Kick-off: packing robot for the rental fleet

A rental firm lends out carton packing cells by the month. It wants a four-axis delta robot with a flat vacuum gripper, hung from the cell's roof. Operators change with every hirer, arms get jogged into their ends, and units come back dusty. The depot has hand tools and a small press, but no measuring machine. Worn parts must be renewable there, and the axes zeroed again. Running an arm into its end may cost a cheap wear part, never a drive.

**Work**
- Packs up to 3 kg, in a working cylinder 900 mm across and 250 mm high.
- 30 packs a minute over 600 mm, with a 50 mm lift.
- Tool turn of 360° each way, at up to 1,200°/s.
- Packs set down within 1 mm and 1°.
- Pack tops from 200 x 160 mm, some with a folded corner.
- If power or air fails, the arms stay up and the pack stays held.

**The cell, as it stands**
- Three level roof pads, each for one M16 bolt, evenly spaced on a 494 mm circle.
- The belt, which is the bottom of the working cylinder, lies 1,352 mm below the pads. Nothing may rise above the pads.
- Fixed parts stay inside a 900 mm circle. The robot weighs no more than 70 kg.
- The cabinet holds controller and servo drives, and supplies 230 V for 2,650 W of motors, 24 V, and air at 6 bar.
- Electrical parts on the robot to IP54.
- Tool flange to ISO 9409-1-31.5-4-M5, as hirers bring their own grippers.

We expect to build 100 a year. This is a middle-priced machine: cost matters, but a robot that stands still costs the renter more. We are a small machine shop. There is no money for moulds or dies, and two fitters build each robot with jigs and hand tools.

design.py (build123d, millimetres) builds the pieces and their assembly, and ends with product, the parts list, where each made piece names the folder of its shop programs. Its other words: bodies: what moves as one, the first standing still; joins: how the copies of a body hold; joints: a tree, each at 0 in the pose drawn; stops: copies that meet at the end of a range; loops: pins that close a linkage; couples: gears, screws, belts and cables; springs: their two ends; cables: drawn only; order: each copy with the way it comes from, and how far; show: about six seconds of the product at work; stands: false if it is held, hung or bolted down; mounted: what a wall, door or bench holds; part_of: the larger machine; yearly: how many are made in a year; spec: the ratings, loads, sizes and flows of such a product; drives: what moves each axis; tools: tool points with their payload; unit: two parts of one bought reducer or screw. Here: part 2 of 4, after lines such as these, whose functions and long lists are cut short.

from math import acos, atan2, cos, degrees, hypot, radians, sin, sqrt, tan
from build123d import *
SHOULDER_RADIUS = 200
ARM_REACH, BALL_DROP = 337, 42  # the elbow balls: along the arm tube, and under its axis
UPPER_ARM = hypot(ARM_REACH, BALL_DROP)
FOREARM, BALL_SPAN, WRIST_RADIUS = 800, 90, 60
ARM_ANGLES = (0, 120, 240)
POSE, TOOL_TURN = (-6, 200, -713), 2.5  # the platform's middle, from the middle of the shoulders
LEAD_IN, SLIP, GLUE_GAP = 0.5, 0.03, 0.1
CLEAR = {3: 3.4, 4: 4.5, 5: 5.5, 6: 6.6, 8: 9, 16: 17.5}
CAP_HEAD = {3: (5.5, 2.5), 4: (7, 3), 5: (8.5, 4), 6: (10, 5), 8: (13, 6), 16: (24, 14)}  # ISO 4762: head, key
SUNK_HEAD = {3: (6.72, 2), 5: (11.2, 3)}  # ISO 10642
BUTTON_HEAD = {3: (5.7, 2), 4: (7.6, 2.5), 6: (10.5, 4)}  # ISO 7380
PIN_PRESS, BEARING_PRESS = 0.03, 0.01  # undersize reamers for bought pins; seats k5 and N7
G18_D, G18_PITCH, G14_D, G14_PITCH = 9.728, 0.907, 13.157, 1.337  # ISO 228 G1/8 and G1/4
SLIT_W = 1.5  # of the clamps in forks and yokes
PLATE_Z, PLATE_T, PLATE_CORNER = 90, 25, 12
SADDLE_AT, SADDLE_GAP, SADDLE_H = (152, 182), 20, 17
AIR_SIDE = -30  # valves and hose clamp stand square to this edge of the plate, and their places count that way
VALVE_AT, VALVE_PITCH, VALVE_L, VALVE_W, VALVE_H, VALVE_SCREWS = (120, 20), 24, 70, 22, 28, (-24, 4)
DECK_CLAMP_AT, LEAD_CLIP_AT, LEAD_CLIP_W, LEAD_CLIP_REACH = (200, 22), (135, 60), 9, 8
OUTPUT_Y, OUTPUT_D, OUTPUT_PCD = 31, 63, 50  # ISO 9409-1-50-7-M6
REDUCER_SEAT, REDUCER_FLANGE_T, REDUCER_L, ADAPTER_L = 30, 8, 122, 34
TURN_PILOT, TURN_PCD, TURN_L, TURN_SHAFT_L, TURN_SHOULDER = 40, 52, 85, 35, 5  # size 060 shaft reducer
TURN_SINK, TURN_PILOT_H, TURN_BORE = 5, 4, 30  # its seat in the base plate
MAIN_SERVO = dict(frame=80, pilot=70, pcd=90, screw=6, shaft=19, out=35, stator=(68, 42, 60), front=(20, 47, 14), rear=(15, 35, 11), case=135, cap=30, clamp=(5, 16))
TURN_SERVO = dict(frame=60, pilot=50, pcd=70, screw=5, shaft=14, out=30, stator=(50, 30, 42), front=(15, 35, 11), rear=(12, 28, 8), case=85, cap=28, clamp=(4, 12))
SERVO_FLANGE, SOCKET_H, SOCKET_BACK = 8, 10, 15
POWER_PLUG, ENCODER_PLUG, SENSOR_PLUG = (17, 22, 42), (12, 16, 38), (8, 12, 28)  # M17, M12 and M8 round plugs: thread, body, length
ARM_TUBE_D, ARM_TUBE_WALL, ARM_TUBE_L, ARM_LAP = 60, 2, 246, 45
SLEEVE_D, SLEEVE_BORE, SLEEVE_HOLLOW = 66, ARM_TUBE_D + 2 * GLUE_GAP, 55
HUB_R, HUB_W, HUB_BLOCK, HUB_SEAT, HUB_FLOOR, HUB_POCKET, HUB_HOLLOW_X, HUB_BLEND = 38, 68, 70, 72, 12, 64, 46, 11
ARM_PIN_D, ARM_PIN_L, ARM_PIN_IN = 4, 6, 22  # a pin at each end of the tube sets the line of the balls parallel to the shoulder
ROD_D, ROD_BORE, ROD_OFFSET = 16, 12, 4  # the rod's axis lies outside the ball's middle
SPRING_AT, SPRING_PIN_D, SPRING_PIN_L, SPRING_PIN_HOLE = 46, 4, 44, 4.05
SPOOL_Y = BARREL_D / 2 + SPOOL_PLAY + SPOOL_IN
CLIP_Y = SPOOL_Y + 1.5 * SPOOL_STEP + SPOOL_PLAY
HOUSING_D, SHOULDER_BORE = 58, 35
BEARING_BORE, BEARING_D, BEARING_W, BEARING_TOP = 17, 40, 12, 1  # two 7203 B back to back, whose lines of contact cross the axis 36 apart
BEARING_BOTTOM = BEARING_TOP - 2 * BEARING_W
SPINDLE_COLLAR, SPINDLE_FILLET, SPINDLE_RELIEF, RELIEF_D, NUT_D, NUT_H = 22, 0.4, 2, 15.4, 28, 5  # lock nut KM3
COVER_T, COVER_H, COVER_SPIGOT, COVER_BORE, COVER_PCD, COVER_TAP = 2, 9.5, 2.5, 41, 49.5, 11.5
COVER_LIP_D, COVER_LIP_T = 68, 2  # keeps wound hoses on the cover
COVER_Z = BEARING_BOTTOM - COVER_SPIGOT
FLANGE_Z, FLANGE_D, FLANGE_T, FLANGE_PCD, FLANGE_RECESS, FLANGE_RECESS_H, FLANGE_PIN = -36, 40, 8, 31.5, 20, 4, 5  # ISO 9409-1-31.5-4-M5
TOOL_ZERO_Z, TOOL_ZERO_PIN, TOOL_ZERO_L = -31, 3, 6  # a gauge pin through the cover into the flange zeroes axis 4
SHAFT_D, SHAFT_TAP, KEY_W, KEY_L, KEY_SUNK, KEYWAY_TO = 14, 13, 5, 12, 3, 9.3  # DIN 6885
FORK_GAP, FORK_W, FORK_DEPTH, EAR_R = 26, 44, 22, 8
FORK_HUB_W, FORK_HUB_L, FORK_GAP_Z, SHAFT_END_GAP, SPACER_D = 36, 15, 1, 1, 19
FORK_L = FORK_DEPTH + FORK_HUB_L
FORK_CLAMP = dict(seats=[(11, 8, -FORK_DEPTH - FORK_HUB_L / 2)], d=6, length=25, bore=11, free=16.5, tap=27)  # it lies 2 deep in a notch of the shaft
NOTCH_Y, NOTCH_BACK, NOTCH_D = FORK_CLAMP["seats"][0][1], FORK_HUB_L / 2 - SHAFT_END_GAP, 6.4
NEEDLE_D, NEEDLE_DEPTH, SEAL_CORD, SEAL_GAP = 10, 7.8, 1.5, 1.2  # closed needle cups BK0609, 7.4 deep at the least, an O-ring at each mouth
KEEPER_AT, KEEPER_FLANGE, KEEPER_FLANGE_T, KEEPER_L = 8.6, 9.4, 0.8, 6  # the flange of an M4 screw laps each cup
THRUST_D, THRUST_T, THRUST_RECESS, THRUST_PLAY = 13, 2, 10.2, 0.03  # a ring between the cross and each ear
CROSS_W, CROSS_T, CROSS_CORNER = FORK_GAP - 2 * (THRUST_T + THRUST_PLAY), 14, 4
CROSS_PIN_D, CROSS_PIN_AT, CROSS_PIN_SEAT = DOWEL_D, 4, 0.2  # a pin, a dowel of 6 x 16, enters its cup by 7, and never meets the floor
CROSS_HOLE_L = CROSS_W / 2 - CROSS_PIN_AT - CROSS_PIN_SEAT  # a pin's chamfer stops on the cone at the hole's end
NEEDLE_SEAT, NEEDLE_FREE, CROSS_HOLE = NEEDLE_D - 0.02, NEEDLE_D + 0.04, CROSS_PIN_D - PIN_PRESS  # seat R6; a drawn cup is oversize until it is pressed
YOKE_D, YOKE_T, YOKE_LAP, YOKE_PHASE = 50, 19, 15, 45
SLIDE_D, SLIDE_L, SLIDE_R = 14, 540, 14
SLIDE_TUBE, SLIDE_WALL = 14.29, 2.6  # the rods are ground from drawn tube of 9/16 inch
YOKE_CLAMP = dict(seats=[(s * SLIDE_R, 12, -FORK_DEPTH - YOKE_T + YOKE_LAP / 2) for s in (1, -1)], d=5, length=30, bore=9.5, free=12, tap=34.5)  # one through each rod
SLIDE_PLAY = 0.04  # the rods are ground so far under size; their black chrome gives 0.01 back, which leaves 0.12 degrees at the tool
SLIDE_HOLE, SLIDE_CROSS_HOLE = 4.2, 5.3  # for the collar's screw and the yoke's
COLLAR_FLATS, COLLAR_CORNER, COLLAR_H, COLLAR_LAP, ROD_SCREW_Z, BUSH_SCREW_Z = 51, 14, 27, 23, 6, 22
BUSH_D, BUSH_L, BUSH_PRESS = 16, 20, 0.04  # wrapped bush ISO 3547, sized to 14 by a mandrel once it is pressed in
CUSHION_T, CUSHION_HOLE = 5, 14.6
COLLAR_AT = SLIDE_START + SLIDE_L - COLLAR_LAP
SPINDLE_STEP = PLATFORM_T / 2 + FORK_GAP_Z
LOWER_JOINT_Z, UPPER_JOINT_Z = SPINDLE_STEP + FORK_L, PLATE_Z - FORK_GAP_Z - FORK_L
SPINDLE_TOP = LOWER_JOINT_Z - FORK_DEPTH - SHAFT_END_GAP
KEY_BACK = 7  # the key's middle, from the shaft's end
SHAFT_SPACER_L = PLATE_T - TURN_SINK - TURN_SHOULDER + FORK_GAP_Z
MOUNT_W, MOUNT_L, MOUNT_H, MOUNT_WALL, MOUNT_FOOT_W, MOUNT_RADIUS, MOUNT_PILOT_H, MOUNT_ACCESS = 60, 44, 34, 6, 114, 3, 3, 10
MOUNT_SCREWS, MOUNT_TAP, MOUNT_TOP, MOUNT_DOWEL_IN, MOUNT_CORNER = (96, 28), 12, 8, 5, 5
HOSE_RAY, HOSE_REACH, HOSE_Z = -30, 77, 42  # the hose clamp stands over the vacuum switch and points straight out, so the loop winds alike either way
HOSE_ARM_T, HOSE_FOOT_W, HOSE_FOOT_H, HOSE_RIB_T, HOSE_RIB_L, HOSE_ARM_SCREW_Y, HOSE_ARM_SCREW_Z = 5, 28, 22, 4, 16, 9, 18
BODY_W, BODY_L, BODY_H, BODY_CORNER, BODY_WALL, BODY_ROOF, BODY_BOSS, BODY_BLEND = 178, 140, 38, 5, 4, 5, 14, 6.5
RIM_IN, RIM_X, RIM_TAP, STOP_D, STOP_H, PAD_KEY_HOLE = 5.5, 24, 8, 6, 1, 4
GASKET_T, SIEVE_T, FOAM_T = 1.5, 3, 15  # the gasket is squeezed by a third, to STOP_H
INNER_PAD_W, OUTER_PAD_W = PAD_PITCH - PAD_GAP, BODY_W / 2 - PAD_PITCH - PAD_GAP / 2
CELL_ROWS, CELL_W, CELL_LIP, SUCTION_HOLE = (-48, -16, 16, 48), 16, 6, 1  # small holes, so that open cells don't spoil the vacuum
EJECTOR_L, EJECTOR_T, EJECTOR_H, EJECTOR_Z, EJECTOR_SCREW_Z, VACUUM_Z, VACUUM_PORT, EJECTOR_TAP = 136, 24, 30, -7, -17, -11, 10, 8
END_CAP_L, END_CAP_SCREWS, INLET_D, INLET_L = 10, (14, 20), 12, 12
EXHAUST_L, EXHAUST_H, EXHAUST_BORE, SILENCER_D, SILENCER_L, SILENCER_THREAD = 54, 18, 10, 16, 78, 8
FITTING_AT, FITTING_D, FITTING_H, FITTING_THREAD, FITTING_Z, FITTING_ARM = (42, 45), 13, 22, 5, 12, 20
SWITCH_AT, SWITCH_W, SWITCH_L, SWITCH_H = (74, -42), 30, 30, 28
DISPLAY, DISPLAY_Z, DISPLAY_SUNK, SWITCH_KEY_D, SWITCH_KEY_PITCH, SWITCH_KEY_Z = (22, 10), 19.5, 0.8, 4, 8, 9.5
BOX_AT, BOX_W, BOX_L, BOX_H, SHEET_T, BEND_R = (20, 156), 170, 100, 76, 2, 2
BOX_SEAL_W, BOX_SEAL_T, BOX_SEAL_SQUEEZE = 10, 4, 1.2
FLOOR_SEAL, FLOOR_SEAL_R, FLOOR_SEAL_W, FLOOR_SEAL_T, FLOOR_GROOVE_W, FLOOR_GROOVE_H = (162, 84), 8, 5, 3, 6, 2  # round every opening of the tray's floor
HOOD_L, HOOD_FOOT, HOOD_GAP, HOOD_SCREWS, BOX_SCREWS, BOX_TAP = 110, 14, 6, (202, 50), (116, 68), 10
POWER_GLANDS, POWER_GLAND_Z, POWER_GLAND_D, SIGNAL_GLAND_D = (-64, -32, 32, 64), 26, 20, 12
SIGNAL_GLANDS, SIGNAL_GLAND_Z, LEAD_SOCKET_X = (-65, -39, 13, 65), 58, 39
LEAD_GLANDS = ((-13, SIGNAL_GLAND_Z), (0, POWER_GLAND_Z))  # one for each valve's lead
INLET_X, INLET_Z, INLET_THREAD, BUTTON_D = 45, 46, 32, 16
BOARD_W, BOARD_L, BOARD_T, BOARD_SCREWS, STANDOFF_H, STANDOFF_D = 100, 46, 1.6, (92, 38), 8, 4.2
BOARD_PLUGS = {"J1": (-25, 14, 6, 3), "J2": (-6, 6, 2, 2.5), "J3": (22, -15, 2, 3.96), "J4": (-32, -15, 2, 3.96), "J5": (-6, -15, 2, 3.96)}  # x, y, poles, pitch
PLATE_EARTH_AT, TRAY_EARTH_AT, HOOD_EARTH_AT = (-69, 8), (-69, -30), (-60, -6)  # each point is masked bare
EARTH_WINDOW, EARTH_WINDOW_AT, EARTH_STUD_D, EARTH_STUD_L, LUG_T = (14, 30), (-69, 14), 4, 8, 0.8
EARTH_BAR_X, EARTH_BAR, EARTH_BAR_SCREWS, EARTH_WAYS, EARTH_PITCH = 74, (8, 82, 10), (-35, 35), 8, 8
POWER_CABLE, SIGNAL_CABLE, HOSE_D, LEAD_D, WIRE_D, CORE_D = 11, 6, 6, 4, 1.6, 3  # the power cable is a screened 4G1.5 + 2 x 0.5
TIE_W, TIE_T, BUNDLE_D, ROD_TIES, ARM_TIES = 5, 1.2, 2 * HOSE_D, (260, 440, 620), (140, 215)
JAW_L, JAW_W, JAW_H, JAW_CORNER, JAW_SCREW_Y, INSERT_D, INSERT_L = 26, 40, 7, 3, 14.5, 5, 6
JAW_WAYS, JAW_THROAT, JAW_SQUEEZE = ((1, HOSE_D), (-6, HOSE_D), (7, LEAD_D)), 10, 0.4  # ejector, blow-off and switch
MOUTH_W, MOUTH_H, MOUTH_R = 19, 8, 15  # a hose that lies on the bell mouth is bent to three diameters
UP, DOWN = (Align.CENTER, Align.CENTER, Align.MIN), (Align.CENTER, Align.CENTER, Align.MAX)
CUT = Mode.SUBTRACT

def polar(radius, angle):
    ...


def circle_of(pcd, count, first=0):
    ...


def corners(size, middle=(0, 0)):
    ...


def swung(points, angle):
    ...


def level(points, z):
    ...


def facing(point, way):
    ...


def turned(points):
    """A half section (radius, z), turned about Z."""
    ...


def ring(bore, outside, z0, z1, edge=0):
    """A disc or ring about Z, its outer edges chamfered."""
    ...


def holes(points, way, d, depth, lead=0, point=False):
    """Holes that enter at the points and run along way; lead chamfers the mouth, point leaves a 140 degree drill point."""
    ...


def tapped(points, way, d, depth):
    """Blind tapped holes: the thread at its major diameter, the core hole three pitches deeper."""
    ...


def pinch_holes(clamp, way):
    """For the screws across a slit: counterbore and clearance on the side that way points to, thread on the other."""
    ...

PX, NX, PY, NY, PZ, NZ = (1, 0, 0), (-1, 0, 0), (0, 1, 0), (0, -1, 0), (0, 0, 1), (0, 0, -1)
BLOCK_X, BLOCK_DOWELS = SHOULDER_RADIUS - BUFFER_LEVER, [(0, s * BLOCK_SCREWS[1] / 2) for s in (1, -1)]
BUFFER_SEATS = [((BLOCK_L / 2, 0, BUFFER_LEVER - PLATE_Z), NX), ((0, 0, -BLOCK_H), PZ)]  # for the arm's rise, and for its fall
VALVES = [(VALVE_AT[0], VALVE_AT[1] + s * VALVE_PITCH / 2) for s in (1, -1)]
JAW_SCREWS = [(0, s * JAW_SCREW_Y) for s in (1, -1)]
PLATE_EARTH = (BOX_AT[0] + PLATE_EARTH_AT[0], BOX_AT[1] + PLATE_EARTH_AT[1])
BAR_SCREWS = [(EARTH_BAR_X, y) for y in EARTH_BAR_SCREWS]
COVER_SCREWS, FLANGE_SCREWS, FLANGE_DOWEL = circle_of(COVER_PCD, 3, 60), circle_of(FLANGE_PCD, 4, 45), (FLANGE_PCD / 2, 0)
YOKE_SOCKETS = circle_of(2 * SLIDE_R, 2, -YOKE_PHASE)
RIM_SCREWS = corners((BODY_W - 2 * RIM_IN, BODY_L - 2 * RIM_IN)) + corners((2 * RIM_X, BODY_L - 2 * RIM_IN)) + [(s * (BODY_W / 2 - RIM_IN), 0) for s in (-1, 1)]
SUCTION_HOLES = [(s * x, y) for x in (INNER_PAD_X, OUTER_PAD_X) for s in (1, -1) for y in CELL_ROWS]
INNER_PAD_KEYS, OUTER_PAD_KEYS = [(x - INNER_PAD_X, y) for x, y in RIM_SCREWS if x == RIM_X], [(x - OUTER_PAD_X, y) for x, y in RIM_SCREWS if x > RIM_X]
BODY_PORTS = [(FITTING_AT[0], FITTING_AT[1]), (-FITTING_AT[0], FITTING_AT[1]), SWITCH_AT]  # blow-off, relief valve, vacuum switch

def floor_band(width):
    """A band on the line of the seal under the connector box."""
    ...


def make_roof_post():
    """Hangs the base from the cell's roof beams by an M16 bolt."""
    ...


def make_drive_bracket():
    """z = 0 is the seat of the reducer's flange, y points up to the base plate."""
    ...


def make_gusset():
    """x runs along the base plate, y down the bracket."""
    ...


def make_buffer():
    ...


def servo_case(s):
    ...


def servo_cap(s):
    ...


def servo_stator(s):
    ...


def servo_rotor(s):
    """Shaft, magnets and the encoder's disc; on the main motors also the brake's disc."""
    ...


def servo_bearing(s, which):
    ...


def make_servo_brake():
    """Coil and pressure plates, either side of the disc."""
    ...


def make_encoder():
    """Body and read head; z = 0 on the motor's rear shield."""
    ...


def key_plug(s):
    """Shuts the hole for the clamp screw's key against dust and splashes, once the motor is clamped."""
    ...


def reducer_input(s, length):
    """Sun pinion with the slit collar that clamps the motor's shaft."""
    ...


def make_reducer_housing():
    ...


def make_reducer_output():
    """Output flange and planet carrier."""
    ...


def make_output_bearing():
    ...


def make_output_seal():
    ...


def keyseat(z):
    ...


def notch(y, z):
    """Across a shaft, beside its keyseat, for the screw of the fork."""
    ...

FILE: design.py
def bearing_ring(inner):
    """A sealed 7203 B, as two rings."""
    bore, edge = BEARING_BORE / 2, 0.6
    if inner:
        return turned([(bore + edge, 0), (14, 0), (14, BEARING_W), (bore + edge, BEARING_W), (bore, BEARING_W - edge), (bore, edge)])
    return ring(28.2, BEARING_D, 0, BEARING_W, edge)


def make_spindle_nut():
    """Draws the inner rings together, which gives the matched pair its preload."""
    with BuildPart() as nut:
        add(ring(BEARING_BORE, NUT_D, 0, NUT_H, 1))
        with PolarLocations(NUT_D / 2, 4):
            Box(4, 4, NUT_H, align=UP, mode=CUT)
    return nut.part


def make_shaft_spacer():
    return ring(SHAFT_D + GLUE_GAP, SPACER_D, 0, SHAFT_SPACER_L, 0.3)


def cover_profile():
    r, spigot, lip, ledge = HOUSING_D / 2, (BEARING_D - GLUE_GAP) / 2, COVER_LIP_D / 2, COVER_LIP_T - COVER_H
    return [(spigot - 0.3, COVER_SPIGOT), (spigot, COVER_SPIGOT - 0.3), (spigot, 0), (r, 0), (r, ledge), (lip - LEAD_IN, ledge), (lip, ledge - LEAD_IN),
            (lip, LEAD_IN - COVER_H), (lip - LEAD_IN, -COVER_H)]


def make_bearing_cover():
    """It bears only by its spigot, on the outer ring. Its skirt runs round the flange, and the hoses wind on it, between its lip and the platform's star."""
    with BuildPart() as cover:
        add(turned([(SHOULDER_BORE / 2, -COVER_T), (SHOULDER_BORE / 2, COVER_SPIGOT), *cover_profile(), (COVER_BORE / 2, -COVER_H), (COVER_BORE / 2, -COVER_T)]))
        add(holes(level(COVER_SCREWS, -COVER_H), PZ, CLEAR[3], COVER_H, (SUNK_HEAD[3][0] - CLEAR[3]) / 2), mode=CUT)
        add(holes([(0, 0, TOOL_ZERO_Z - COVER_Z)], PY, TOOL_ZERO_PIN, HOUSING_D), mode=CUT)
    return cover.part


def spindle_profile():
    shaft, screw, seat, collar, flange = SHAFT_D / 2 - 0.01, BEARING_BORE / 2, (BEARING_BORE + BEARING_PRESS) / 2, SPINDLE_COLLAR / 2, FLANGE_D / 2
    back = FLANGE_Z + FLANGE_T
    return [(shaft - LEAD_IN, SPINDLE_TOP), (shaft, SPINDLE_TOP - LEAD_IN), (shaft, SPINDLE_STEP), (screw - 0.7, SPINDLE_STEP), (screw, SPINDLE_STEP - 0.7), (screw, BEARING_TOP),
            (seat, BEARING_TOP - SPINDLE_RELIEF), (seat, BEARING_BOTTOM), (collar, BEARING_BOTTOM), (collar, back),
            (flange - LEAD_IN, back), (flange, back - LEAD_IN), (flange, FLANGE_Z + LEAD_IN), (flange - LEAD_IN, FLANGE_Z)]


def make_spindle():
    """Shaft and tool flange in one."""
    with BuildPart() as spindle:
        add(turned([(0, SPINDLE_TOP), *spindle_profile(), (0, FLANGE_Z)]))
        roots = [(BEARING_BORE / 2, BEARING_BOTTOM), (SPINDLE_COLLAR / 2, FLANGE_Z + FLANGE_T), (SHAFT_D / 2, SPINDLE_STEP)]
        fillet([e for e in spindle.edges().filter_by(GeomType.CIRCLE) if any(hypot(e.radius - r, e.arc_center.Z - z) < 0.1 for r, z in roots)], SPINDLE_FILLET)
        add(ring(RELIEF_D, FLANGE_D, BEARING_TOP - SPINDLE_RELIEF, BEARING_TOP), mode=CUT)
        add(holes([(0, 0, FLANGE_Z)], PZ, FLANGE_RECESS, FLANGE_RECESS_H, LEAD_IN), mode=CUT)
        add(holes(level(FLANGE_SCREWS, FLANGE_Z), PZ, 5, FLANGE_T) + holes(level([FLANGE_DOWEL], FLANGE_Z), PZ, FLANGE_PIN, FLANGE_T), mode=CUT)
        add(holes([(0, FLANGE_D / 2, TOOL_ZERO_Z)], NY, TOOL_ZERO_PIN, TOOL_ZERO_L, point=True), mode=CUT)
        add([Rot(0, 0, -YOKE_PHASE) * cut for cut in (keyseat(SPINDLE_TOP - KEY_BACK), notch(NOTCH_Y, SPINDLE_TOP - NOTCH_BACK))], mode=CUT)
    return spindle.part


# ================================================================ universal joints and telescope
def ears():
    """The two ears of a fork, with their bearing seats along x, and the threads of the keeper screws under them."""
    with BuildPart() as pair:
        with BuildSketch(Plane.YZ):
            Circle(EAR_R)
            Rectangle(2 * EAR_R, FORK_DEPTH, align=(Align.CENTER, Align.MAX))
            Circle(NEEDLE_SEAT / 2, mode=CUT)
        extrude(amount=FORK_W / 2, both=True)
        Box(FORK_GAP, FORK_W, 3 * FORK_DEPTH, mode=CUT)
        for s in (1, -1):
            add(holes([(s * FORK_W / 2, 0, 0)], (-s, 0, 0), NEEDLE_SEAT, 1, 0.3), mode=CUT)
        add(holes([(FORK_W / 2, 0, -KEEPER_AT)], NX, 4, FORK_W), mode=CUT)
    return pair.part


def make_fork():
    """Clamped on the turning reducer's shaft, or on the spindle: the clamp carries the torque, the key sets the phase, and the screw in its notch takes the pull."""
    with BuildPart() as fork:
        with BuildSketch(Plane.XY.offset(-FORK_DEPTH)):
            RectangleRounded(FORK_W, FORK_HUB_W, FORK_HUB_W / 2 - EAR_R)
        extrude(amount=-FORK_HUB_L)
        add(ears())
        add(holes([(0, 0, -FORK_L)], PZ, SHAFT_D, FORK_HUB_L, LEAD_IN), mode=CUT)
        with BuildSketch(Plane.XY.offset(-FORK_L)):
            Rectangle(KEYWAY_TO, KEY_W, align=(Align.MIN, Align.CENTER))
            Rectangle(SLIT_W, FORK_HUB_W, align=(Align.CENTER, Align.MIN))
        extrude(amount=FORK_HUB_L, mode=CUT)
        add(pinch_holes(FORK_CLAMP, PX), mode=CUT)
    return fork.part


CROSS_MOUTHS = [((x, y, 0), (-2 * x / CROSS_W, -2 * y / CROSS_W, 0)) for x, y in circle_of(CROSS_W, 4)]


def make_cross():
    with BuildPart() as cross:
        with BuildSketch() as outline:
            Rectangle(CROSS_W, CROSS_W)
            chamfer(outline.vertices(), CROSS_CORNER)
        extrude(amount=CROSS_T / 2, both=True)
        for mouth, way in CROSS_MOUTHS:
            add(holes([mouth], way, CROSS_HOLE, CROSS_HOLE_L, 0.3, point=True), mode=CUT)
    return cross.part


def make_needle_bearing():
    """Pressed in until it is flush with the ear. It takes no thrust."""
    with BuildPart() as cup:
        add(ring(0, NEEDLE_FREE, FORK_GAP / 2, FORK_W / 2, 0.3))
        add(ring(0, CROSS_PIN_D + SLIP, 0, FORK_GAP / 2 + NEEDLE_DEPTH), mode=CUT)
    return cup.part


def make_thrust_ring():
    """Lies on the cross at z = 0; its rim runs on the ear and centres the cross, its recess holds the O-ring against the cup. The rings are sorted by 0.02 and picked to suit the gap."""
    with BuildPart() as thrust:
        add(ring(CROSS_PIN_D + GLUE_GAP, THRUST_D, 0, THRUST_T))
        add(holes([(0, 0, THRUST_T)], NZ, THRUST_RECESS, SEAL_GAP), mode=CUT)
    return thrust.part


def make_yoke():
    """Its rods stand at 45 degrees to its ears, so the same piece serves both ends and the two joints are in phase. A screw through each rod clamps and locks it; taken out, they let the halves part for new bushes."""
    back, to_rods = -FORK_DEPTH - YOKE_T, Rot(0, 0, -YOKE_PHASE)
    with BuildPart() as yoke:
        add([ring(0, YOKE_D, back, -FORK_DEPTH, LEAD_IN), ears()])
        add(holes(level(YOKE_SOCKETS, back), PZ, SLIDE_D, YOKE_LAP, LEAD_IN), mode=CUT)
        with BuildSketch(Plane.XY.offset(back)):
            Rectangle(2 * YOKE_D, SLIT_W, rotation=-YOKE_PHASE)
        extrude(amount=YOKE_LAP, mode=CUT)
        add([to_rods * hole for hole in pinch_holes(YOKE_CLAMP, PY)], mode=CUT)
    return yoke.part


SLIDE_HOLE_Z = SLIDE_L - COLLAR_LAP + ROD_SCREW_Z


def make_slide_rod():
    """Steel, for stiffness in twist. The yoke's screw passes through one end; at the other the tip of a screw stands in its side hole and backs up the bond in the collar."""
    with BuildPart() as rod:
        add(ring(SLIDE_TUBE - 2 * SLIDE_WALL, SLIDE_D - SLIDE_PLAY, 0, SLIDE_L, LEAD_IN))
        add(holes([(0, 0, SLIDE_HOLE_Z)], PX, SLIDE_HOLE, SLIDE_D) + holes([(0, SLIDE_D / 2, YOKE_LAP / 2)], NY, SLIDE_CROSS_HOLE, SLIDE_D), mode=CUT)
    return rod.part


COLLAR_SOCKETS, COLLAR_BUSHES = circle_of(2 * SLIDE_R, 2), circle_of(2 * SLIDE_R, 2, 90)
ROD_SCREW_SEATS = [((s * COLLAR_FLATS / 2, 0, ROD_SCREW_Z), (-s, 0, 0)) for s in (1, -1)]
BUSH_SCREW_SEATS = [((0, s * COLLAR_FLATS / 2, BUSH_SCREW_Z), (0, -s, 0)) for s in (1, -1)]


def make_collar():
    """Its own two rods enter at z = 0; the other two slide through its bushes."""
    with BuildPart() as collar:
        with BuildSketch() as outline:
            Rectangle(COLLAR_FLATS, COLLAR_FLATS)
            chamfer(outline.vertices(), COLLAR_CORNER)
            fillet(outline.vertices(), COLLAR_CORNER)
        extrude(amount=COLLAR_H)
        chamfer(collar.faces().filter_by(Plane.XY).edges(), LEAD_IN)
        add(holes(level(COLLAR_SOCKETS, 0), PZ, SLIDE_D, COLLAR_LAP, LEAD_IN) + holes(level(COLLAR_BUSHES, 0), PZ, BUSH_D, COLLAR_H, LEAD_IN), mode=CUT)
        for seats, d in ((ROD_SCREW_SEATS, 4), (BUSH_SCREW_SEATS, 3)):
            for seat, way in seats:
                add(holes([seat], way, d, COLLAR_FLATS / 2 - SLIDE_R), mode=CUT)
    return collar.part


def make_slide_bush():
    """Pressed in flush; the tip of a screw stands over its other end, clear of the rod, and keeps it from walking."""
    return ring(SLIDE_D, BUSH_D + BUSH_PRESS, 0, BUSH_L, 0.3)


def make_cushion():
    """On each collar and yoke: the telescope ends on rubber both ways."""
    with BuildPart() as cushion:
        with BuildSketch():
            Circle(YOKE_D / 2)
            with Locations(*COLLAR_SOCKETS, *COLLAR_BUSHES):
                Circle(CUSHION_HOLE / 2, mode=CUT)
        extrude(amount=CUSHION_T)
    return cushion.part


# ================================================================ gripper
HOSE_ARM_SCREWS = [(MOUNT_W / 2, s * HOSE_ARM_SCREW_Y, HOSE_ARM_SCREW_Z) for s in (1, -1)]
HOSE_CLAMP = Rot(0, 0, HOSE_RAY) * Pos(HOSE_REACH, 0, HOSE_Z)


def make_gripper_mount():
    with BuildPart() as mount:
        Box(MOUNT_FOOT_W, MOUNT_L, MOUNT_WALL, align=UP)
        with BuildSketch():  # the tower's corners are round, where hoses pass
            RectangleRounded(MOUNT_W, MOUNT_L, MOUNT_CORNER)
        extrude(amount=MOUNT_H)
        with BuildSketch(Plane.XZ), Locations((0, MOUNT_WALL)):
            RectangleRounded(MOUNT_W - 2 * MOUNT_WALL, MOUNT_H - MOUNT_WALL - MOUNT_TOP, MOUNT_RADIUS + 1.5, align=(Align.CENTER, Align.MIN))
        extrude(amount=MOUNT_L / 2, both=True, mode=CUT)
        add(ring(0, FLANGE_RECESS - SLIP, MOUNT_H - 1, MOUNT_H + MOUNT_PILOT_H, LEAD_IN))
        add(holes(level(FLANGE_SCREWS, MOUNT_H), NZ, CLEAR[5], MOUNT_TOP + 1) + holes(level([FLANGE_DOWEL], MOUNT_H), NZ, FLANGE_PIN - PIN_PRESS, MOUNT_DOWEL_IN, point=True), mode=CUT)
        add(holes(HOSE_ARM_SCREWS, NX, 4, MOUNT_WALL + 1), mode=CUT)
        add(holes(level(FLANGE_SCREWS, 0), PZ, MOUNT_ACCESS, MOUNT_WALL) + holes(level(corners(MOUNT_SCREWS), 0), PZ, CLEAR[5], MOUNT_WALL), mode=CUT)
    return mount.part


def chamber():
    """The vacuum room, between the bosses of the screws."""
    with BuildSketch() as room:
        Rectangle(BODY_W - 2 * BODY_WALL, BODY_L - 2 * BODY_WALL)
        with Locations(*RIM_SCREWS):
            Circle(BODY_BOSS / 2, mode=CUT)
        on_wall = [v for v in room.vertices() if abs(abs(v.X) + BODY_WALL - BODY_W / 2) < 0.01 or abs(abs(v.Y) + BODY_WALL - BODY_L / 2) < 0.01]
        fillet(on_wall, BODY_BLEND)
    return room.sketch


def gripper_outline():
    with BuildSketch() as outline:
        RectangleRounded(BODY_W, BODY_L, BODY_CORNER)
    return outline.sketch


EJECTOR_SCREWS = [(s * RIM_X, -BODY_L / 2, EJECTOR_SCREW_Z) for s in (1, -1)]
VACUUM_AT = (0, -BODY_L / 2, VACUUM_Z)
STOP_Z = -BODY_H - STOP_H


def make_gripper_body():
    with BuildPart() as body:
        extrude(gripper_outline(), amount=-BODY_H)
        chamfer(body.faces().sort_by(Axis.Z)[-1].edges(), LEAD_IN)
        extrude(Pos(0, 0, -BODY_H) * chamber(), amount=BODY_H - BODY_ROOF, dir=PZ, mode=CUT)
        with Locations(*level(corners(MOUNT_SCREWS), STOP_Z)):  # pillars, on which the suction plate rests
            Cylinder(BODY_BOSS / 2, BODY_H, align=UP)
        with Locations(*level(RIM_SCREWS, STOP_Z)):  # collars, against which its screws tighten
            Cylinder(STOP_D / 2, 2 * STOP_H, align=UP)
        add(tapped(level(corners(MOUNT_SCREWS), 0), NZ, 5, MOUNT_TAP) + tapped(level(RIM_SCREWS, STOP_Z), PZ, 3, RIM_TAP), mode=CUT)
        add(holes(level(BODY_PORTS, 0), NZ, G18_D, BODY_ROOF), mode=CUT)
        add(tapped(EJECTOR_SCREWS, PY, 4, EJECTOR_TAP) + holes([VACUUM_AT], PY, VACUUM_PORT, BODY_WALL), mode=CUT)
    return body.part


def make_gasket():
    with BuildPart() as gasket:
        with BuildSketch():
            add(gripper_outline())
            add(chamber(), mode=CUT)
            with Locations(*RIM_SCREWS):
                Circle(STOP_D / 2 + 0.25, mode=CUT)
        extrude(amount=GASKET_T)
    return gasket.part


def make_suction_plate():
    with BuildPart() as plate:
        extrude(gripper_outline(), amount=SIEVE_T)
        add(holes(level(SUCTION_HOLES, 0), PZ, SUCTION_HOLE, SIEVE_T), mode=CUT)
        add(holes(level(RIM_SCREWS, 0), PZ, CLEAR[3], SIEVE_T, (SUNK_HEAD[3][0] - CLEAR[3]) / 2), mode=CUT)
    return plate.part


def make_inner_pad():
    """A foam strip, with a round cell under each of its suction holes, and holes for the key of the plate's screws."""
    with BuildPart() as pad:
        with BuildSketch():
            RectangleRounded(INNER_PAD_W, BODY_L, BODY_CORNER)
            with Locations(*[(0, y) for y in CELL_ROWS]):
                Circle(CELL_W / 2, mode=CUT)
            with Locations(*INNER_PAD_KEYS):
                Circle(PAD_KEY_HOLE / 2, mode=CUT)
        extrude(amount=FOAM_T)
    return pad.part


def make_outer_pad():
    with BuildPart() as pad:
        with BuildSketch():
            RectangleRounded(OUTER_PAD_W, BODY_L, BODY_CORNER)
            with Locations(*[(0, y) for y in CELL_ROWS]):
                SlotOverall(OUTER_PAD_W - 2 * CELL_LIP, CELL_W, mode=CUT)
            with Locations(*OUTER_PAD_KEYS):
                Circle(PAD_KEY_HOLE / 2, mode=CUT)
        extrude(amount=FOAM_T)
    return pad.part


EJECTOR_Y = -(BODY_L + EJECTOR_T) / 2
EXHAUST_X, EXHAUST_Z = (EJECTOR_L - EXHAUST_L) / 2, EJECTOR_Z - (EJECTOR_H + EXHAUST_H) / 2
EXHAUST_SCREWS = [(EJECTOR_L / 2 - x, EJECTOR_Y + 5, EJECTOR_Z - EJECTOR_H / 2) for x in (6, 16)]
EJECTOR_CAP_SCREWS = [(-EJECTOR_L / 2, y, z) for y, z in corners(END_CAP_SCREWS, (EJECTOR_Y, EJECTOR_Z))]
EJECTOR_INLET = (EJECTOR_L / 2 + INLET_L, EJECTOR_Y, EJECTOR_Z)


def make_ejector():
    """Multi-stage ejector; its vacuum port is sealed to the body by an O-ring."""
    with BuildPart() as ejector:
        with BuildSketch(Plane.YZ):
            with Locations((EJECTOR_Y, EJECTOR_Z)):
                RectangleRounded(EJECTOR_T, EJECTOR_H, 3)
        extrude(amount=EJECTOR_L / 2, both=True)
        add(holes([EJECTOR_INLET], NX, HOSE_D + GLUE_GAP, EJECTOR_L) + holes([VACUUM_AT], NY, VACUUM_PORT, EJECTOR_T / 2), mode=CUT)
        add(facing(VACUUM_AT, NY) * ring(VACUUM_PORT + 1.8, VACUUM_PORT + 5.8, 0, 1.2), mode=CUT)
        add(holes([(-VACUUM_PORT, EJECTOR_Y, EJECTOR_Z)], PX, EXHAUST_BORE + 1, EXHAUST_X + VACUUM_PORT + EXHAUST_BORE) + holes([(EXHAUST_X, EJECTOR_Y, EJECTOR_Z)], NZ, EXHAUST_BORE, EJECTOR_H), mode=CUT)
        add(holes(EJECTOR_SCREWS, NY, CLEAR[4], EJECTOR_T) + tapped(EXHAUST_SCREWS, PZ, 3, 8) + tapped(EJECTOR_CAP_SCREWS, PX, 3, 8), mode=CUT)
    return ejector.part


def make_ejector_cap():
    """Shuts the ejector's far end."""
    with BuildPart() as cap:
        with BuildSketch(Plane.YZ.offset(-EJECTOR_L / 2)), Locations((EJECTOR_Y, EJECTOR_Z)):
            RectangleRounded(EJECTOR_T, EJECTOR_H, 3)
        extrude(amount=-END_CAP_L)
        chamfer(cap.faces().sort_by(Axis.X)[0].edges(), 1)
        add(holes(EJECTOR_CAP_SCREWS, NX, CLEAR[3], END_CAP_L), mode=CUT)
    return cap.part


def make_ejector_inlet():
    """Its push-in fitting: hexagon, body and release collet."""
    with BuildPart() as inlet:
        add([hexagon(INLET_D, 0, INLET_L / 3), ring(0, INLET_D - 1, 1, INLET_L - 2, LEAD_IN), ring(0, INLET_D - 3, 1, INLET_L), ring(0, INLET_D - 1, INLET_L - 1, INLET_L)])
        add(ring(0, HOSE_D + GLUE_GAP, 0, INLET_L), mode=CUT)
    return inlet.part


def make_exhaust_block():
    mouth = [(EJECTOR_L / 2 - EXHAUST_L, EJECTOR_Y, EXHAUST_Z)]
    with BuildPart() as block:
        with Locations((EXHAUST_X, EJECTOR_Y, EXHAUST_Z)):
            Box(EXHAUST_L, EJECTOR_T - 4, EXHAUST_H)
            Cylinder(EXHAUST_BORE / 2, EXHAUST_H, align=UP, mode=CUT)
        add(holes(mouth, PX, EXHAUST_BORE + 1, (EXHAUST_L + EXHAUST_BORE) / 2 + 1), mode=CUT)
        add(holes(mouth, PX, G14_D, SILENCER_THREAD + 2) + holes(EXHAUST_SCREWS, NZ, CLEAR[3], EXHAUST_H), mode=CUT)
    return block.part


def make_silencer():
    with BuildPart() as silencer:
        add([ring(0, SILENCER_D, 0, SILENCER_L, 1), ring(0, G14_D, -SILENCER_THREAD, 0)])
        add(ring(0, EXHAUST_BORE, -SILENCER_THREAD, SILENCER_L - 3), mode=CUT)
    return silencer.part


def o_ring(bore):
    with BuildPart() as seal:
        Torus((bore + SEAL_CORD) / 2, SEAL_CORD / 2)
    return seal.part


def port_stem():
    """A G1/8 stem with its hexagon."""
    with BuildPart() as stem:
        with BuildSketch():
            RegularPolygon(FITTING_D / 2, 6, major_radius=False)
        extrude(amount=5)
        Cylinder(G18_D / 2, FITTING_THREAD, align=DOWN)
    return stem.part


def make_fitting():
    """Swivel throttle; the hose pushes in at +x."""
    mouth = [(FITTING_ARM, 0, FITTING_Z)]
    with BuildPart() as fitting:
        add([port_stem(), ring(0, FITTING_D - 1, 4, FITTING_H, 2), *holes(mouth, NX, FITTING_D - 2, FITTING_ARM)])
        add([ring(0, HOSE_D - 2, -FITTING_THREAD, FITTING_Z), *holes(mouth, NX, HOSE_D + GLUE_GAP, FITTING_ARM + 3.5)], mode=CUT)
    return fitting.part


def make_relief_valve():
    with BuildPart() as valve:
        add([port_stem(), ring(0, FITTING_D - 2, 4, FITTING_H - 3), ring(0, FITTING_D, FITTING_H - 4, FITTING_H, 1)])
        add([ring(0, HOSE_D, -FITTING_THREAD, FITTING_Z), ring(0, HOSE_D, FITTING_Z + 2, FITTING_H)], mode=CUT)  # the poppet, shut, lies between
    return valve.part


SWITCH_SOCKET, VALVE_SOCKET = (0, SWITCH_L / 2 + SOCKET_H, SWITCH_H / 2), (-VALVE_L / 2 - SOCKET_H, 0, VALVE_H / 2)


def make_vacuum_switch():
    with BuildPart() as switch:
        with BuildSketch(Plane.XY.offset(5)):
            RectangleRounded(SWITCH_W, SWITCH_L, 3)
        extrude(amount=SWITCH_H - 5)
        chamfer(switch.faces().sort_by(Axis.Z)[-1].edges(), 1)
        with BuildSketch(Plane.XZ.offset(SWITCH_L / 2)), Locations((0, DISPLAY_Z)):
            RectangleRounded(*DISPLAY, 1)
        extrude(amount=-DISPLAY_SUNK, mode=CUT)
        add(holes([(k * SWITCH_KEY_PITCH, -SWITCH_L / 2, SWITCH_KEY_Z) for k in (-1, 0, 1)], NY, SWITCH_KEY_D, DISPLAY_SUNK))
        add(port_stem())
        add(holes([SWITCH_SOCKET], NY, SENSOR_PLUG[0], SOCKET_H + 1))
        add(ring(0, 3, -FITTING_THREAD, 6), mode=CUT)
    return switch.part


def make_valve():
    """2/2 solenoid valve; air enters on top, leaves at +x; the coil's socket is at -x."""
    with BuildPart() as valve:
        Box(VALVE_L, VALVE_W, VALVE_H, align=UP)
        chamfer(valve.edges().filter_by(Axis.X), 1.5)
        add(holes([(VALVE_L / 2 + 10, 0, VALVE_H / 2)], NX, 12, 11) + holes([(VALVE_L / 4 + 3, 0, VALVE_H + 10)], NZ, 12, 11) + holes([VALVE_SOCKET], PX, SENSOR_PLUG[0], SOCKET_H + 1))
        add(holes([(VALVE_L / 2 + 10, 0, VALVE_H / 2)], NX, HOSE_D + GLUE_GAP, 28) + holes([(VALVE_L / 4 + 3, 0, VALVE_H + 10)], NZ, HOSE_D + GLUE_GAP, 24), mode=CUT)
        add(holes([(x, 0, 0) for x in VALVE_SCREWS], PZ, CLEAR[4], VALVE_H), mode=CUT)
    return valve.part

def tie(d):
    """A double-loop cable tie: one loop round a tube on the z axis, the other drawn tight round the hoses, toward +x."""
    with BuildPart() as band:
        with BuildSketch():
            for x, bore in ((0, d), (tie_reach(d), BUNDLE_D)):
                with Locations((x, 0)):
                    Circle(bore / 2 + TIE_T)
                    Circle(bore / 2, mode=CUT)
        extrude(amount=TIE_W / 2, both=True)
    return band.part


def tie_reach(d):
    return (d + BUNDLE_D) / 2 + 1.5 * TIE_T


def hose_ways():
    """The room of two hoses and a lead, along x at z = 0: a throat that grips each of them, and a bell mouth at both ends."""
    with BuildPart() as ways:
        with BuildSketch():
            Rectangle(JAW_L, JAW_W)
            Rectangle(JAW_THROAT, JAW_W, mode=CUT)
            with Locations(*corners((JAW_THROAT - 1, MOUTH_W + 2 * MOUTH_R))):
                Circle(MOUTH_R, mode=CUT)
        extrude(amount=MOUTH_H / 2, both=True)
        for y, d in JAW_WAYS:
            add(holes([(-JAW_L / 2, y, 0)], PX, d - JAW_SQUEEZE, JAW_L))
    return ways.part


def make_hose_clip():
    """A clamp's jaw: one shuts the hose arm, a pair stands on the base. They take the pull of the loops off fittings and plugs."""
    with BuildPart() as jaw:
        with BuildSketch():
            RectangleRounded(JAW_L, JAW_W, JAW_CORNER)
            with Locations(*JAW_SCREWS):
                Circle(CLEAR[4] / 2, mode=CUT)
        extrude(amount=JAW_H)
        chamfer(jaw.faces().sort_by(Axis.Z)[-1].outer_wire().edges(), 1)
        add(hose_ways(), mode=CUT)
    return jaw.part


def make_hose_arm():
    """Screwed to the mount's side; it passes under the bearing cover and over the vacuum switch, and ends in the clamp's lower jaw."""
    wall, half, under = MOUNT_W / 2, HOSE_FOOT_W / 2, MOUNT_H - HOSE_ARM_T
    root = swung([(HOSE_REACH - JAW_L / 2 + JAW_CORNER, s * JAW_W / 2) for s in (-1, 1)], HOSE_RAY)
    with BuildPart() as arm:
        with Locations((wall, 0, MOUNT_H)):
            Box(HOSE_ARM_T, HOSE_FOOT_W, HOSE_FOOT_H, align=(Align.MIN, Align.CENTER, Align.MAX))
        with BuildSketch(Plane.XY.offset(under)):
            Polygon((wall, half), (wall, -half), *root, (wall + HOSE_ARM_T, half), align=None)
        extrude(amount=HOSE_ARM_T)
        with BuildSketch(Plane.XZ):
            Polygon((wall, under), (wall, under - HOSE_RIB_L), (wall + HOSE_ARM_T, under - HOSE_RIB_L), (wall + HOSE_RIB_L, under), align=None)
        extrude(amount=HOSE_RIB_T / 2, both=True)
        with BuildSketch(Plane(HOSE_CLAMP)):
            RectangleRounded(JAW_L, JAW_W, JAW_CORNER)
        extrude(amount=under - HOSE_Z)
        inserts = level(JAW_SCREWS, 0)
        add([HOSE_CLAMP * cut for cut in (hose_ways(), *holes(inserts, NZ, INSERT_D, INSERT_L), *holes(inserts, NZ, CLEAR[4], HOSE_Z - under))], mode=CUT)
        add(holes(HOSE_ARM_SCREWS, PX, CLEAR[4], HOSE_ARM_T), mode=CUT)
    return arm.part


def make_lead_clip():
    """A P-clip, shut on the lead; its screw is the z axis."""
    with BuildPart() as clip:
        with BuildSketch(Plane.YZ):
            with Locations((-LEAD_CLIP_REACH, 0)):
                Rectangle(LEAD_CLIP_REACH + LEAD_CLIP_W / 2, 2 * TIE_T, align=(Align.MIN, Align.MIN))
            with Locations((-LEAD_CLIP_REACH, LEAD_D / 2 + TIE_T)):
                Circle(LEAD_D / 2 + TIE_T)
                Circle(LEAD_D / 2, mode=CUT)
        extrude(amount=LEAD_CLIP_W / 2, both=True)
        add(holes([(0, 0, 0)], PZ, CLEAR[4], 2 * TIE_T), mode=CUT)
    return clip.part


def make_saddle():
    """Holds a motor's two cables down, one each side of its screw."""
    with BuildPart() as saddle:
        Box(2 * SADDLE_GAP, 12, SADDLE_H, align=UP)
        fillet(saddle.edges().filter_by(Axis.Y).group_by(Axis.Z)[-1], 5)
        for s, d in ((-1, POWER_CABLE), (1, SIGNAL_CABLE)):
            add(holes([(s * SADDLE_GAP / 2, -6, SADDLE_H / 2)], PY, d + 0.4, 12), mode=CUT)
        add(holes([(0, 0, 0)], PZ, CLEAR[4], SADDLE_H), mode=CUT)
    return saddle.part


# ================================================================ connector box
def folded(points, plane, width):
    """Sheet bent along a middle line."""
    with BuildPart() as sheet:
        with BuildSketch(plane):
            with BuildLine():
                FilletPolyline(*points, radius=BEND_R + SHEET_T / 2)
            trace(line_width=SHEET_T)
        extrude(amount=width / 2, both=True)
    return sheet.part


GLAND_HOLES = ([(x, POWER_GLAND_Z, POWER_GLAND_D) for x in POWER_GLANDS] + [(x, SIGNAL_GLAND_Z, SIGNAL_GLAND_D) for x in SIGNAL_GLANDS]
               + [(x, z, SIGNAL_GLAND_D) for x, z in (*LEAD_GLANDS, (LEAD_SOCKET_X, SIGNAL_GLAND_Z))])
INLET_HOLES = [(INLET_X, INLET_Z, INLET_THREAD), (-INLET_X, INLET_Z, INLET_THREAD), (0, INLET_Z, BUTTON_D)]
PANEL_PLAY, HOOD_HOLE = 0.5, 5


def make_box_tray():
    """The glands' wall faces the robot's middle (-y), the connectors' wall faces out."""
    wall, floor = (BOX_L - SHEET_T) / 2, SHEET_T / 2
    with BuildPart() as tray:
        add(folded([(-wall, BOX_H), (-wall, floor), (wall, floor), (wall, BOX_H)], Plane.YZ, BOX_W))
        for s, cutouts in ((-1, GLAND_HOLES), (1, INLET_HOLES)):
            for x, z, d in cutouts:
                add(holes([(x, s * BOX_L / 2, z)], (0, -s, 0), d + PANEL_PLAY, SHEET_T), mode=CUT)
        add(holes(level(corners(BOX_SCREWS) + BAR_SCREWS, 0), PZ, CLEAR[4], SHEET_T) + holes(level(corners(BOARD_SCREWS), 0), PZ, STANDOFF_D, SHEET_T), mode=CUT)
        add(holes([(*TRAY_EARTH_AT, 0)], PZ, EARTH_STUD_D, SHEET_T), mode=CUT)
        with BuildSketch(), Locations(EARTH_WINDOW_AT):  # lays the base plate bare for its earth screw, inside the floor seal
            Rectangle(*EARTH_WINDOW)
        extrude(amount=SHEET_T, mode=CUT)
    return tray.part


def make_box_end():
    """Welded into each end of the tray, flush, all along the seam; y points up from the tray's floor."""
    with BuildPart() as end:
        with BuildSketch() as outline:
            Rectangle(BOX_L - 2 * SHEET_T, BOX_H - SHEET_T, align=(Align.CENTER, Align.MIN))
            fillet(outline.vertices().group_by(Axis.Y)[0], BEND_R)
        extrude(amount=SHEET_T)
    return end.part


def make_box_seal():
    """Stuck under the hood; the rim of tray and ends presses into its middle, until the hood's feet seat."""
    with BuildPart() as seal:
        with BuildSketch():
            RectangleRounded(BOX_W - SHEET_T + BOX_SEAL_W, BOX_L - SHEET_T + BOX_SEAL_W, BEND_R)
            RectangleRounded(BOX_W - SHEET_T - BOX_SEAL_W, BOX_L - SHEET_T - BOX_SEAL_W, BEND_R, mode=CUT)
        extrude(amount=BOX_SEAL_T)
    return seal.part


def make_floor_seal():
    """Stuck into its groove in the base plate; the tray squeezes it by a third as it seats."""
    with BuildPart() as seal:
        extrude(floor_band(FLOOR_SEAL_W), amount=FLOOR_SEAL_T)
    return seal.part


HOOD_SIDE, HOOD_TOP = BOX_W / 2 + HOOD_GAP + SHEET_T / 2, BOX_H - BOX_SEAL_SQUEEZE + BOX_SEAL_T + SHEET_T / 2
HOOD_STUD = (*HOOD_EARTH_AT, HOOD_TOP + SHEET_T / 2)


def make_box_hood():
    foot, floor = HOOD_SIDE + HOOD_FOOT, SHEET_T / 2
    with BuildPart() as hood:
        add(folded([(-foot, floor), (-HOOD_SIDE, floor), (-HOOD_SIDE, HOOD_TOP), (HOOD_SIDE, HOOD_TOP), (HOOD_SIDE, floor), (foot, floor)], Plane.XZ, HOOD_L))
        add(holes(level(corners(HOOD_SCREWS), 0), PZ, HOOD_HOLE, SHEET_T) + holes([HOOD_STUD], NZ, EARTH_STUD_D, SHEET_T), mode=CUT)
    return hood.part


def make_brake_board():
    with BuildPart() as board:
        with BuildSketch():
            Rectangle(BOARD_W, BOARD_L)
            with Locations(*corners(BOARD_SCREWS)):
                Circle(1.6, mode=CUT)
        extrude(amount=BOARD_T)
    return board.part


def board_poles(plug_name):
    x, y, poles, pitch = BOARD_PLUGS[plug_name]
    return [(x + (k - (poles - 1) / 2) * pitch, y) for k in range(poles)]


def hexagon(flats, z0, z1):
    with BuildPart() as prism:
        with BuildSketch(Plane.XY.offset(z0)):
            RegularPolygon(flats / 2, 6, major_radius=False)
        extrude(amount=z1 - z0)
    return prism.part


def gland(d, cable):
    with BuildPart() as body:
        add([ring(0, d, -8, 12), hexagon(d + 3, 0, 3.5), hexagon(d + 3, 6, d), turned([(0, d), (d / 2 + 1.4, d), (d / 2 + 1, d + 5), (d / 2 - 1, d + 9), (0, d + 9)])])
        add(ring(0, cable + 0.2, -8, d + 9), mode=CUT)
    return body.part


def locknut(d):
    with BuildPart() as nut:
        add(hexagon(d + 5, 0, 4))
        add(ring(0, d, 0, 4), mode=CUT)
    return nut.part


def make_inlet():
    """A keyed round panel connector; the cabinet's cable plugs on at +z."""
    with BuildPart() as inlet:
        add([ring(0, INLET_THREAD, -10, 1), ring(0, INLET_THREAD + 6, 0, 4, LEAD_IN), ring(0, INLET_THREAD - 2, 3, 22, 1)])
        add([ring(0, INLET_THREAD - 7, 8, 22), ring(0, INLET_THREAD - 5, -10, -2)], mode=CUT)
        with Locations((0, INLET_THREAD / 2 - 3.5, 8)):
            Box(2.5, 3, 13, align=UP)
        with Locations(*level(circle_of(16, 10) + circle_of(7, 4), 8)):
            Cylinder(0.8, 9, align=UP)
    return inlet.part


def make_lead_socket():
    """Takes the plug of the vacuum switch's lead, which is changed without opening the box."""
    with BuildPart() as socket:
        add([ring(0, SIGNAL_GLAND_D, -8, 1), hexagon(SIGNAL_GLAND_D + 3, 0, 4), ring(0, SENSOR_PLUG[0], 3, 4 + SOCKET_H)])
        add(ring(0, LEAD_D + 2, -8, -2), mode=CUT)
    return socket.part


def make_button():
    """It lies sunk in its guard."""
    with BuildPart() as button:
        add([ring(0, BUTTON_D, -10, 1), ring(0, BUTTON_D - 3, -20, 0), ring(0, BUTTON_D + 3, 0, 2), ring(0, BUTTON_D - 4, 1, 5, 1), ring(BUTTON_D, BUTTON_D + 6, 0, 11, LEAD_IN)])
        with Locations((-3, 0, -20), (3, 0, -20)):
            Box(0.6, 2.8, 5, align=DOWN)
    return button.part


def make_earth_lug():
    with BuildPart() as lug:
        with BuildSketch():
            Circle(4.5)
            Rectangle(4, 14, align=(Align.CENTER, Align.MIN))
            Circle(2.15, mode=CUT)
        extrude(amount=LUG_T)
    return lug.part


EARTH_WAY_YS = [(k - (EARTH_WAYS - 1) / 2) * EARTH_PITCH for k in range(EARTH_WAYS)]


def make_earth_bar():
    """One way, with its own clamping screw, for each protective conductor."""
    w, length, h = EARTH_BAR
    with BuildPart() as bar:
        Box(w, length, h, align=UP)
        add(holes([(0, y, h + 3) for y in EARTH_WAY_YS], NZ, 5.5, 3))
        with Locations(*[(0, y, h + 3) for y in EARTH_WAY_YS]):
            Box(w, 0.8, 2, mode=CUT)
        add(holes([(-w / 2, y, h / 2) for y in EARTH_WAY_YS], PX, CORE_D + 1, w) + holes([(0, y, 0) for y in EARTH_BAR_SCREWS], PZ, CLEAR[4], h), mode=CUT)
    return bar.part


def make_earth_nut():
    with BuildPart() as nut:
        add(hexagon(7, 0, 3.2))
        add(ring(0, EARTH_STUD_D, 0, 3.2), mode=CUT)
    return nut.part


# ================================================================ screws and pins
def screw(d, length, head, key, top):
    with BuildPart() as bolt:
        add(turned([(0, -length), (d / 2 - 0.1 * d, -length), (d / 2, 0.1 * d - length), *head, (0, top)]))
        add(hexagon(key, top - 0.45 * d, top), mode=CUT)
    return bolt.part


def cap_screw(d, length):
    head, key = CAP_HEAD[d]
    return screw(d, length, [(d / 2, 0), (head / 2, 0), (head / 2, 0.9 * d), (0.45 * head, d)], key, d)


def sunk_screw(d, length):
    head, key = SUNK_HEAD[d]
    return screw(d, length, [(d / 2, (d - head) / 2), (head / 2, 0)], key, 0)


def button_screw(d, length):
    head, key = BUTTON_HEAD[d]
    return screw(d, length, [(d / 2, 0), (head / 2, 0), (head / 2, 0.08 * d), (0.45 * head, 0.25 * d), (0.62 * key, 0.55 * d)], key, 0.55 * d)


def make_keeper_screw():
    head, key = BUTTON_HEAD[4]
    return screw(4, KEEPER_L, [(2, 0), (KEEPER_FLANGE / 2, 0), (KEEPER_FLANGE / 2, KEEPER_FLANGE_T), (0.45 * head, KEEPER_FLANGE_T), (0.62 * key, 2.2)], key, 2.2)


def dowel(d, length):
    return ring(0, d, 0, length, 0.1 * d)


# ================================================================ where everything stands
CENTRE = Vector(0, 0, FOAM_T + SIEVE_T - STOP_Z + MOUNT_H - FLANGE_Z - POSE[2])  # the suction face is at z = 0


def arm_angles(position):
    """Each arm's angle under the level, for a platform at this position."""
    angles = []
    for a in ARM_ANGLES:
        reach = Vector(position).rotate(Axis.Z, -a) + Vector(WRIST_RADIUS - SHOULDER_RADIUS, 0, 0)
        angles.append(degrees(atan2(-reach.Z, reach.X) - acos((reach.length ** 2 + UPPER_ARM ** 2 - FOREARM ** 2) / (2 * UPPER_ARM * hypot(reach.X, reach.Z)))))
    return angles


def frame(origin, x, z):
    return Plane(origin, x_dir=x, z_dir=z).location


def spot(place, point=(0, 0, 0)):
    return (place * Pos(point)).position


def heading(place, way):
    return spot(place, way) - spot(place)


ANGLES = arm_angles(POSE)
PLATE = Pos(CENTRE) * Pos(0, 0, PLATE_Z)
DECK = PLATE * Pos(0, 0, PLATE_T)
SECTORS = [Pos(CENTRE) * Rot(0, 0, a) for a in ARM_ANGLES]
SHOULDERS = [s * Pos(SHOULDER_RADIUS, 0, 0) for s in SECTORS]
ARMS = [s * Rot(0, q - degrees(atan2(BALL_DROP, ARM_REACH)), 0) for s, q in zip(SHOULDERS, ANGLES)]
DRIVES, OUTPUTS = ([p * frame((0, OUTPUT_Y, 0), NX, PY) for p in places] for places in (SHOULDERS, ARMS))
BRACKETS = [d * Pos(0, 0, REDUCER_SEAT) for d in DRIVES]
MOTORS = [d * Pos(0, 0, REDUCER_L) for d in DRIVES]
STOPS = [PLATE * Rot(0, 0, a) * Pos(BLOCK_X, 0, 0) for a in ARM_ANGLES]
BUFFERS = [s * facing(seat, way) for s in STOPS for seat, way in BUFFER_SEATS]
AIR_DECK = DECK * Rot(0, 0, AIR_SIDE)
DECK_CLAMP, LEAD_CLIP = AIR_DECK * Pos(*DECK_CLAMP_AT, JAW_H), AIR_DECK * Pos(*LEAD_CLIP_AT)
TURN_SEAT = DECK * Pos(0, 0, -TURN_SINK)
TURN_MOTOR = TURN_SEAT * Pos(0, 0, TURN_L) * Rot(0, 0, 90)
ARM_PINS = [a * facing((HUB_SEAT + x, ARM_PIN_L - SLEEVE_D / 2, 0), NY) for a in ARMS for x in (ARM_PIN_IN, ARM_TUBE_L - ARM_PIN_IN)]
CAPS = [a * frame((ARM_REACH, 0, 0), PY, PX) for a in ARMS]
PLATFORM = Pos(CENTRE) * Pos(POSE)
TOOL = PLATFORM * Rot(0, 0, TOOL_TURN)
GRIPPER = TOOL * Pos(0, 0, FLANGE_Z - MOUNT_H)
SIEVE, TOOL_CLAMP = GRIPPER * Pos(0, 0, STOP_Z - SIEVE_T), GRIPPER * HOSE_CLAMP
BOX = DECK * Pos(*BOX_AT, 0)
BOARD = BOX * Pos(0, 0, STANDOFF_H)

# Six rods, two to an arm; OUTWARD is the way that each one's cups leave their balls.
OUTWARD = [heading(s, (0, side, 0)) for s in SHOULDERS for side in (1, -1)]
ELBOWS = [spot(a, (ARM_REACH, side * BALL_SPAN / 2, -BALL_DROP)) for a in ARMS for side in (1, -1)]
WRISTS = [spot(PLATFORM * Rot(0, 0, a), (WRIST_RADIUS, side * BALL_SPAN / 2, 0)) for a in ARM_ANGLES for side in (1, -1)]
ALONG = [(w - e).normalized() for e, w in zip(ELBOWS, WRISTS)]
INWARD = [(u * o.dot(u) - o).normalized() for o, u in zip(OUTWARD, ALONG)]
ROD_ENDS = [frame(ball - i * ROD_OFFSET, i, u * s) for e, w, i, u in zip(ELBOWS, WRISTS, INWARD, ALONG) for ball, s in ((e, 1), (w, -1))]
RODS = ROD_ENDS[::2]
SPOOLS = [end * facing((ROD_OFFSET, s * SPOOL_Y, SPRING_AT), (0, s, 0)) for end in ROD_ENDS for s in (1, -1)]
CLIPS = [end * frame((ROD_OFFSET, s * CLIP_Y, SPRING_AT), PX, (0, s, 0)) for end in ROD_ENDS for s in (1, -1)]
SPRINGS = [(k, SPOOLS[8 * k + j], spot(SPOOLS[8 * k + j]) - OUTWARD[2 * k] * BALL_SPAN) for k in range(3) for j in range(4)]

# The telescope, between its two universal joints.
UPPER_JOINT, LOWER_JOINT = CENTRE + Vector(0, 0, UPPER_JOINT_Z), spot(PLATFORM, (0, 0, LOWER_JOINT_Z))
SHAFT, SHAFT_L = (LOWER_JOINT - UPPER_JOINT).normalized(), (LOWER_JOINT - UPPER_JOINT).length
FORK_PIN = Vector(*polar(1, TOOL_TURN - YOKE_PHASE), 0)
YOKE_PIN = FORK_PIN.cross(SHAFT).normalized()
FORKS = [frame(UPPER_JOINT, FORK_PIN, NZ), frame(LOWER_JOINT, FORK_PIN, PZ)]
CROSSES = [frame(p, FORK_PIN, FORK_PIN.cross(YOKE_PIN)) for p in (UPPER_JOINT, LOWER_JOINT)]
YOKES = [frame(UPPER_JOINT, YOKE_PIN, -SHAFT), frame(LOWER_JOINT, YOKE_PIN, SHAFT)]
HALVES = [y * Rot(0, 0, -YOKE_PHASE) * Rot(180, 0, 0) for y in YOKES]
COLLARS = [h * Pos(0, 0, COLLAR_AT) for h in HALVES]
TRUNNIONS = [p * facing((0, 0, 0), (s, 0, 0)) for p in FORKS + YOKES for s in (1, -1)]
KEEPERS = [p * facing((s * FORK_W / 2, 0, -KEEPER_AT), (s, 0, 0)) for p in FORKS + YOKES for s in (1, -1)]
KEYS = [f * Pos(0, 0, -FORK_DEPTH - SHAFT_END_GAP - KEY_BACK) for f in FORKS]
FORK_SCREWS = [f * facing(seat, PX) for f in FORKS for seat in FORK_CLAMP["seats"]]
YOKE_SCREWS = [y * Rot(0, 0, -YOKE_PHASE) * facing(seat, PY) for y in YOKES for seat in YOKE_CLAMP["seats"]]
CUSHIONS = [c * Pos(0, 0, -CUSHION_T) for c in COLLARS] + [h * Pos(0, 0, FORK_DEPTH + YOKE_T) for h in HALVES]
TURN_OUTPUT = frame(spot(TURN_SEAT), FORK_PIN, PZ)

SERVOS = [(m, MAIN_SERVO) for m in MOTORS] + [(TURN_MOTOR, TURN_SERVO)]
POWER_PLUGS = [m * facing((0, s["frame"] / 2 + 2, s["case"] - SOCKET_BACK), PY) for m, s in SERVOS]
ENCODER_PLUGS = [m * facing((0, s["frame"] / 2 + 2, s["case"] + s["cap"] / 2), PY) for m, s in SERVOS]
GLANDS = [BOX * facing((x, -BOX_L / 2, z), NY) for x, z, d in GLAND_HOLES]
INLETS = [BOX * facing((x, BOX_L / 2, z), PY) for x, z, d in INLET_HOLES]
NUT = Pos(0, 0, -SHEET_T - 4)
LEAD_SOCKET = GLANDS.pop()
SENSOR_PLUGS = [GRIPPER * Pos(*SWITCH_AT) * facing(SWITCH_SOCKET, PY), LEAD_SOCKET * Pos(0, 0, 4 + SOCKET_H), *[AIR_DECK * Pos(*p) * facing(VALVE_SOCKET, NX) for p in VALVES]]
SENSOR_PLUGS = [p * Pos(0, 0, 2 - SOCKET_H) for p in SENSOR_PLUGS]
BAR = BOX * Pos(EARTH_BAR_X, 0, SHEET_T)
EARTH_STUDS = [BOX * Pos(*TRAY_EARTH_AT), BOX * Pos(HOOD_STUD) * Rot(180, 0, 0)]
EARTHS = [DECK * Pos(*PLATE_EARTH), *[s * Pos(0, 0, SHEET_T) for s in EARTH_STUDS]]  # base plate, tray, hood
TIED_ROD = RODS[0] * Rot(0, 0, 180)
TIED_ARM = ARMS[0] * frame((0, 0, 0), NY, PX)

if __name__ == "__main__":
    post, bracket, gusset, buffer, saddle, valve = make_roof_post(), make_drive_bracket(), make_gusset(), make_buffer(), make_saddle(), make_valve()
    housing, output, pinion = make_reducer_housing(), make_reducer_output(), reducer_input(MAIN_SERVO, REDUCER_L)
    output_bearing, output_seal, brake, encoder, reducer_plug = make_output_bearing(), make_output_seal(), make_servo_brake(), make_encoder(), key_plug(MAIN_SERVO)
    case, cap, stator, rotor = servo_case(MAIN_SERVO), servo_cap(MAIN_SERVO), servo_stator(MAIN_SERVO), servo_rotor(MAIN_SERVO)
    front_bearing, rear_bearing = servo_bearing(MAIN_SERVO, "front"), servo_bearing(MAIN_SERVO, "rear")
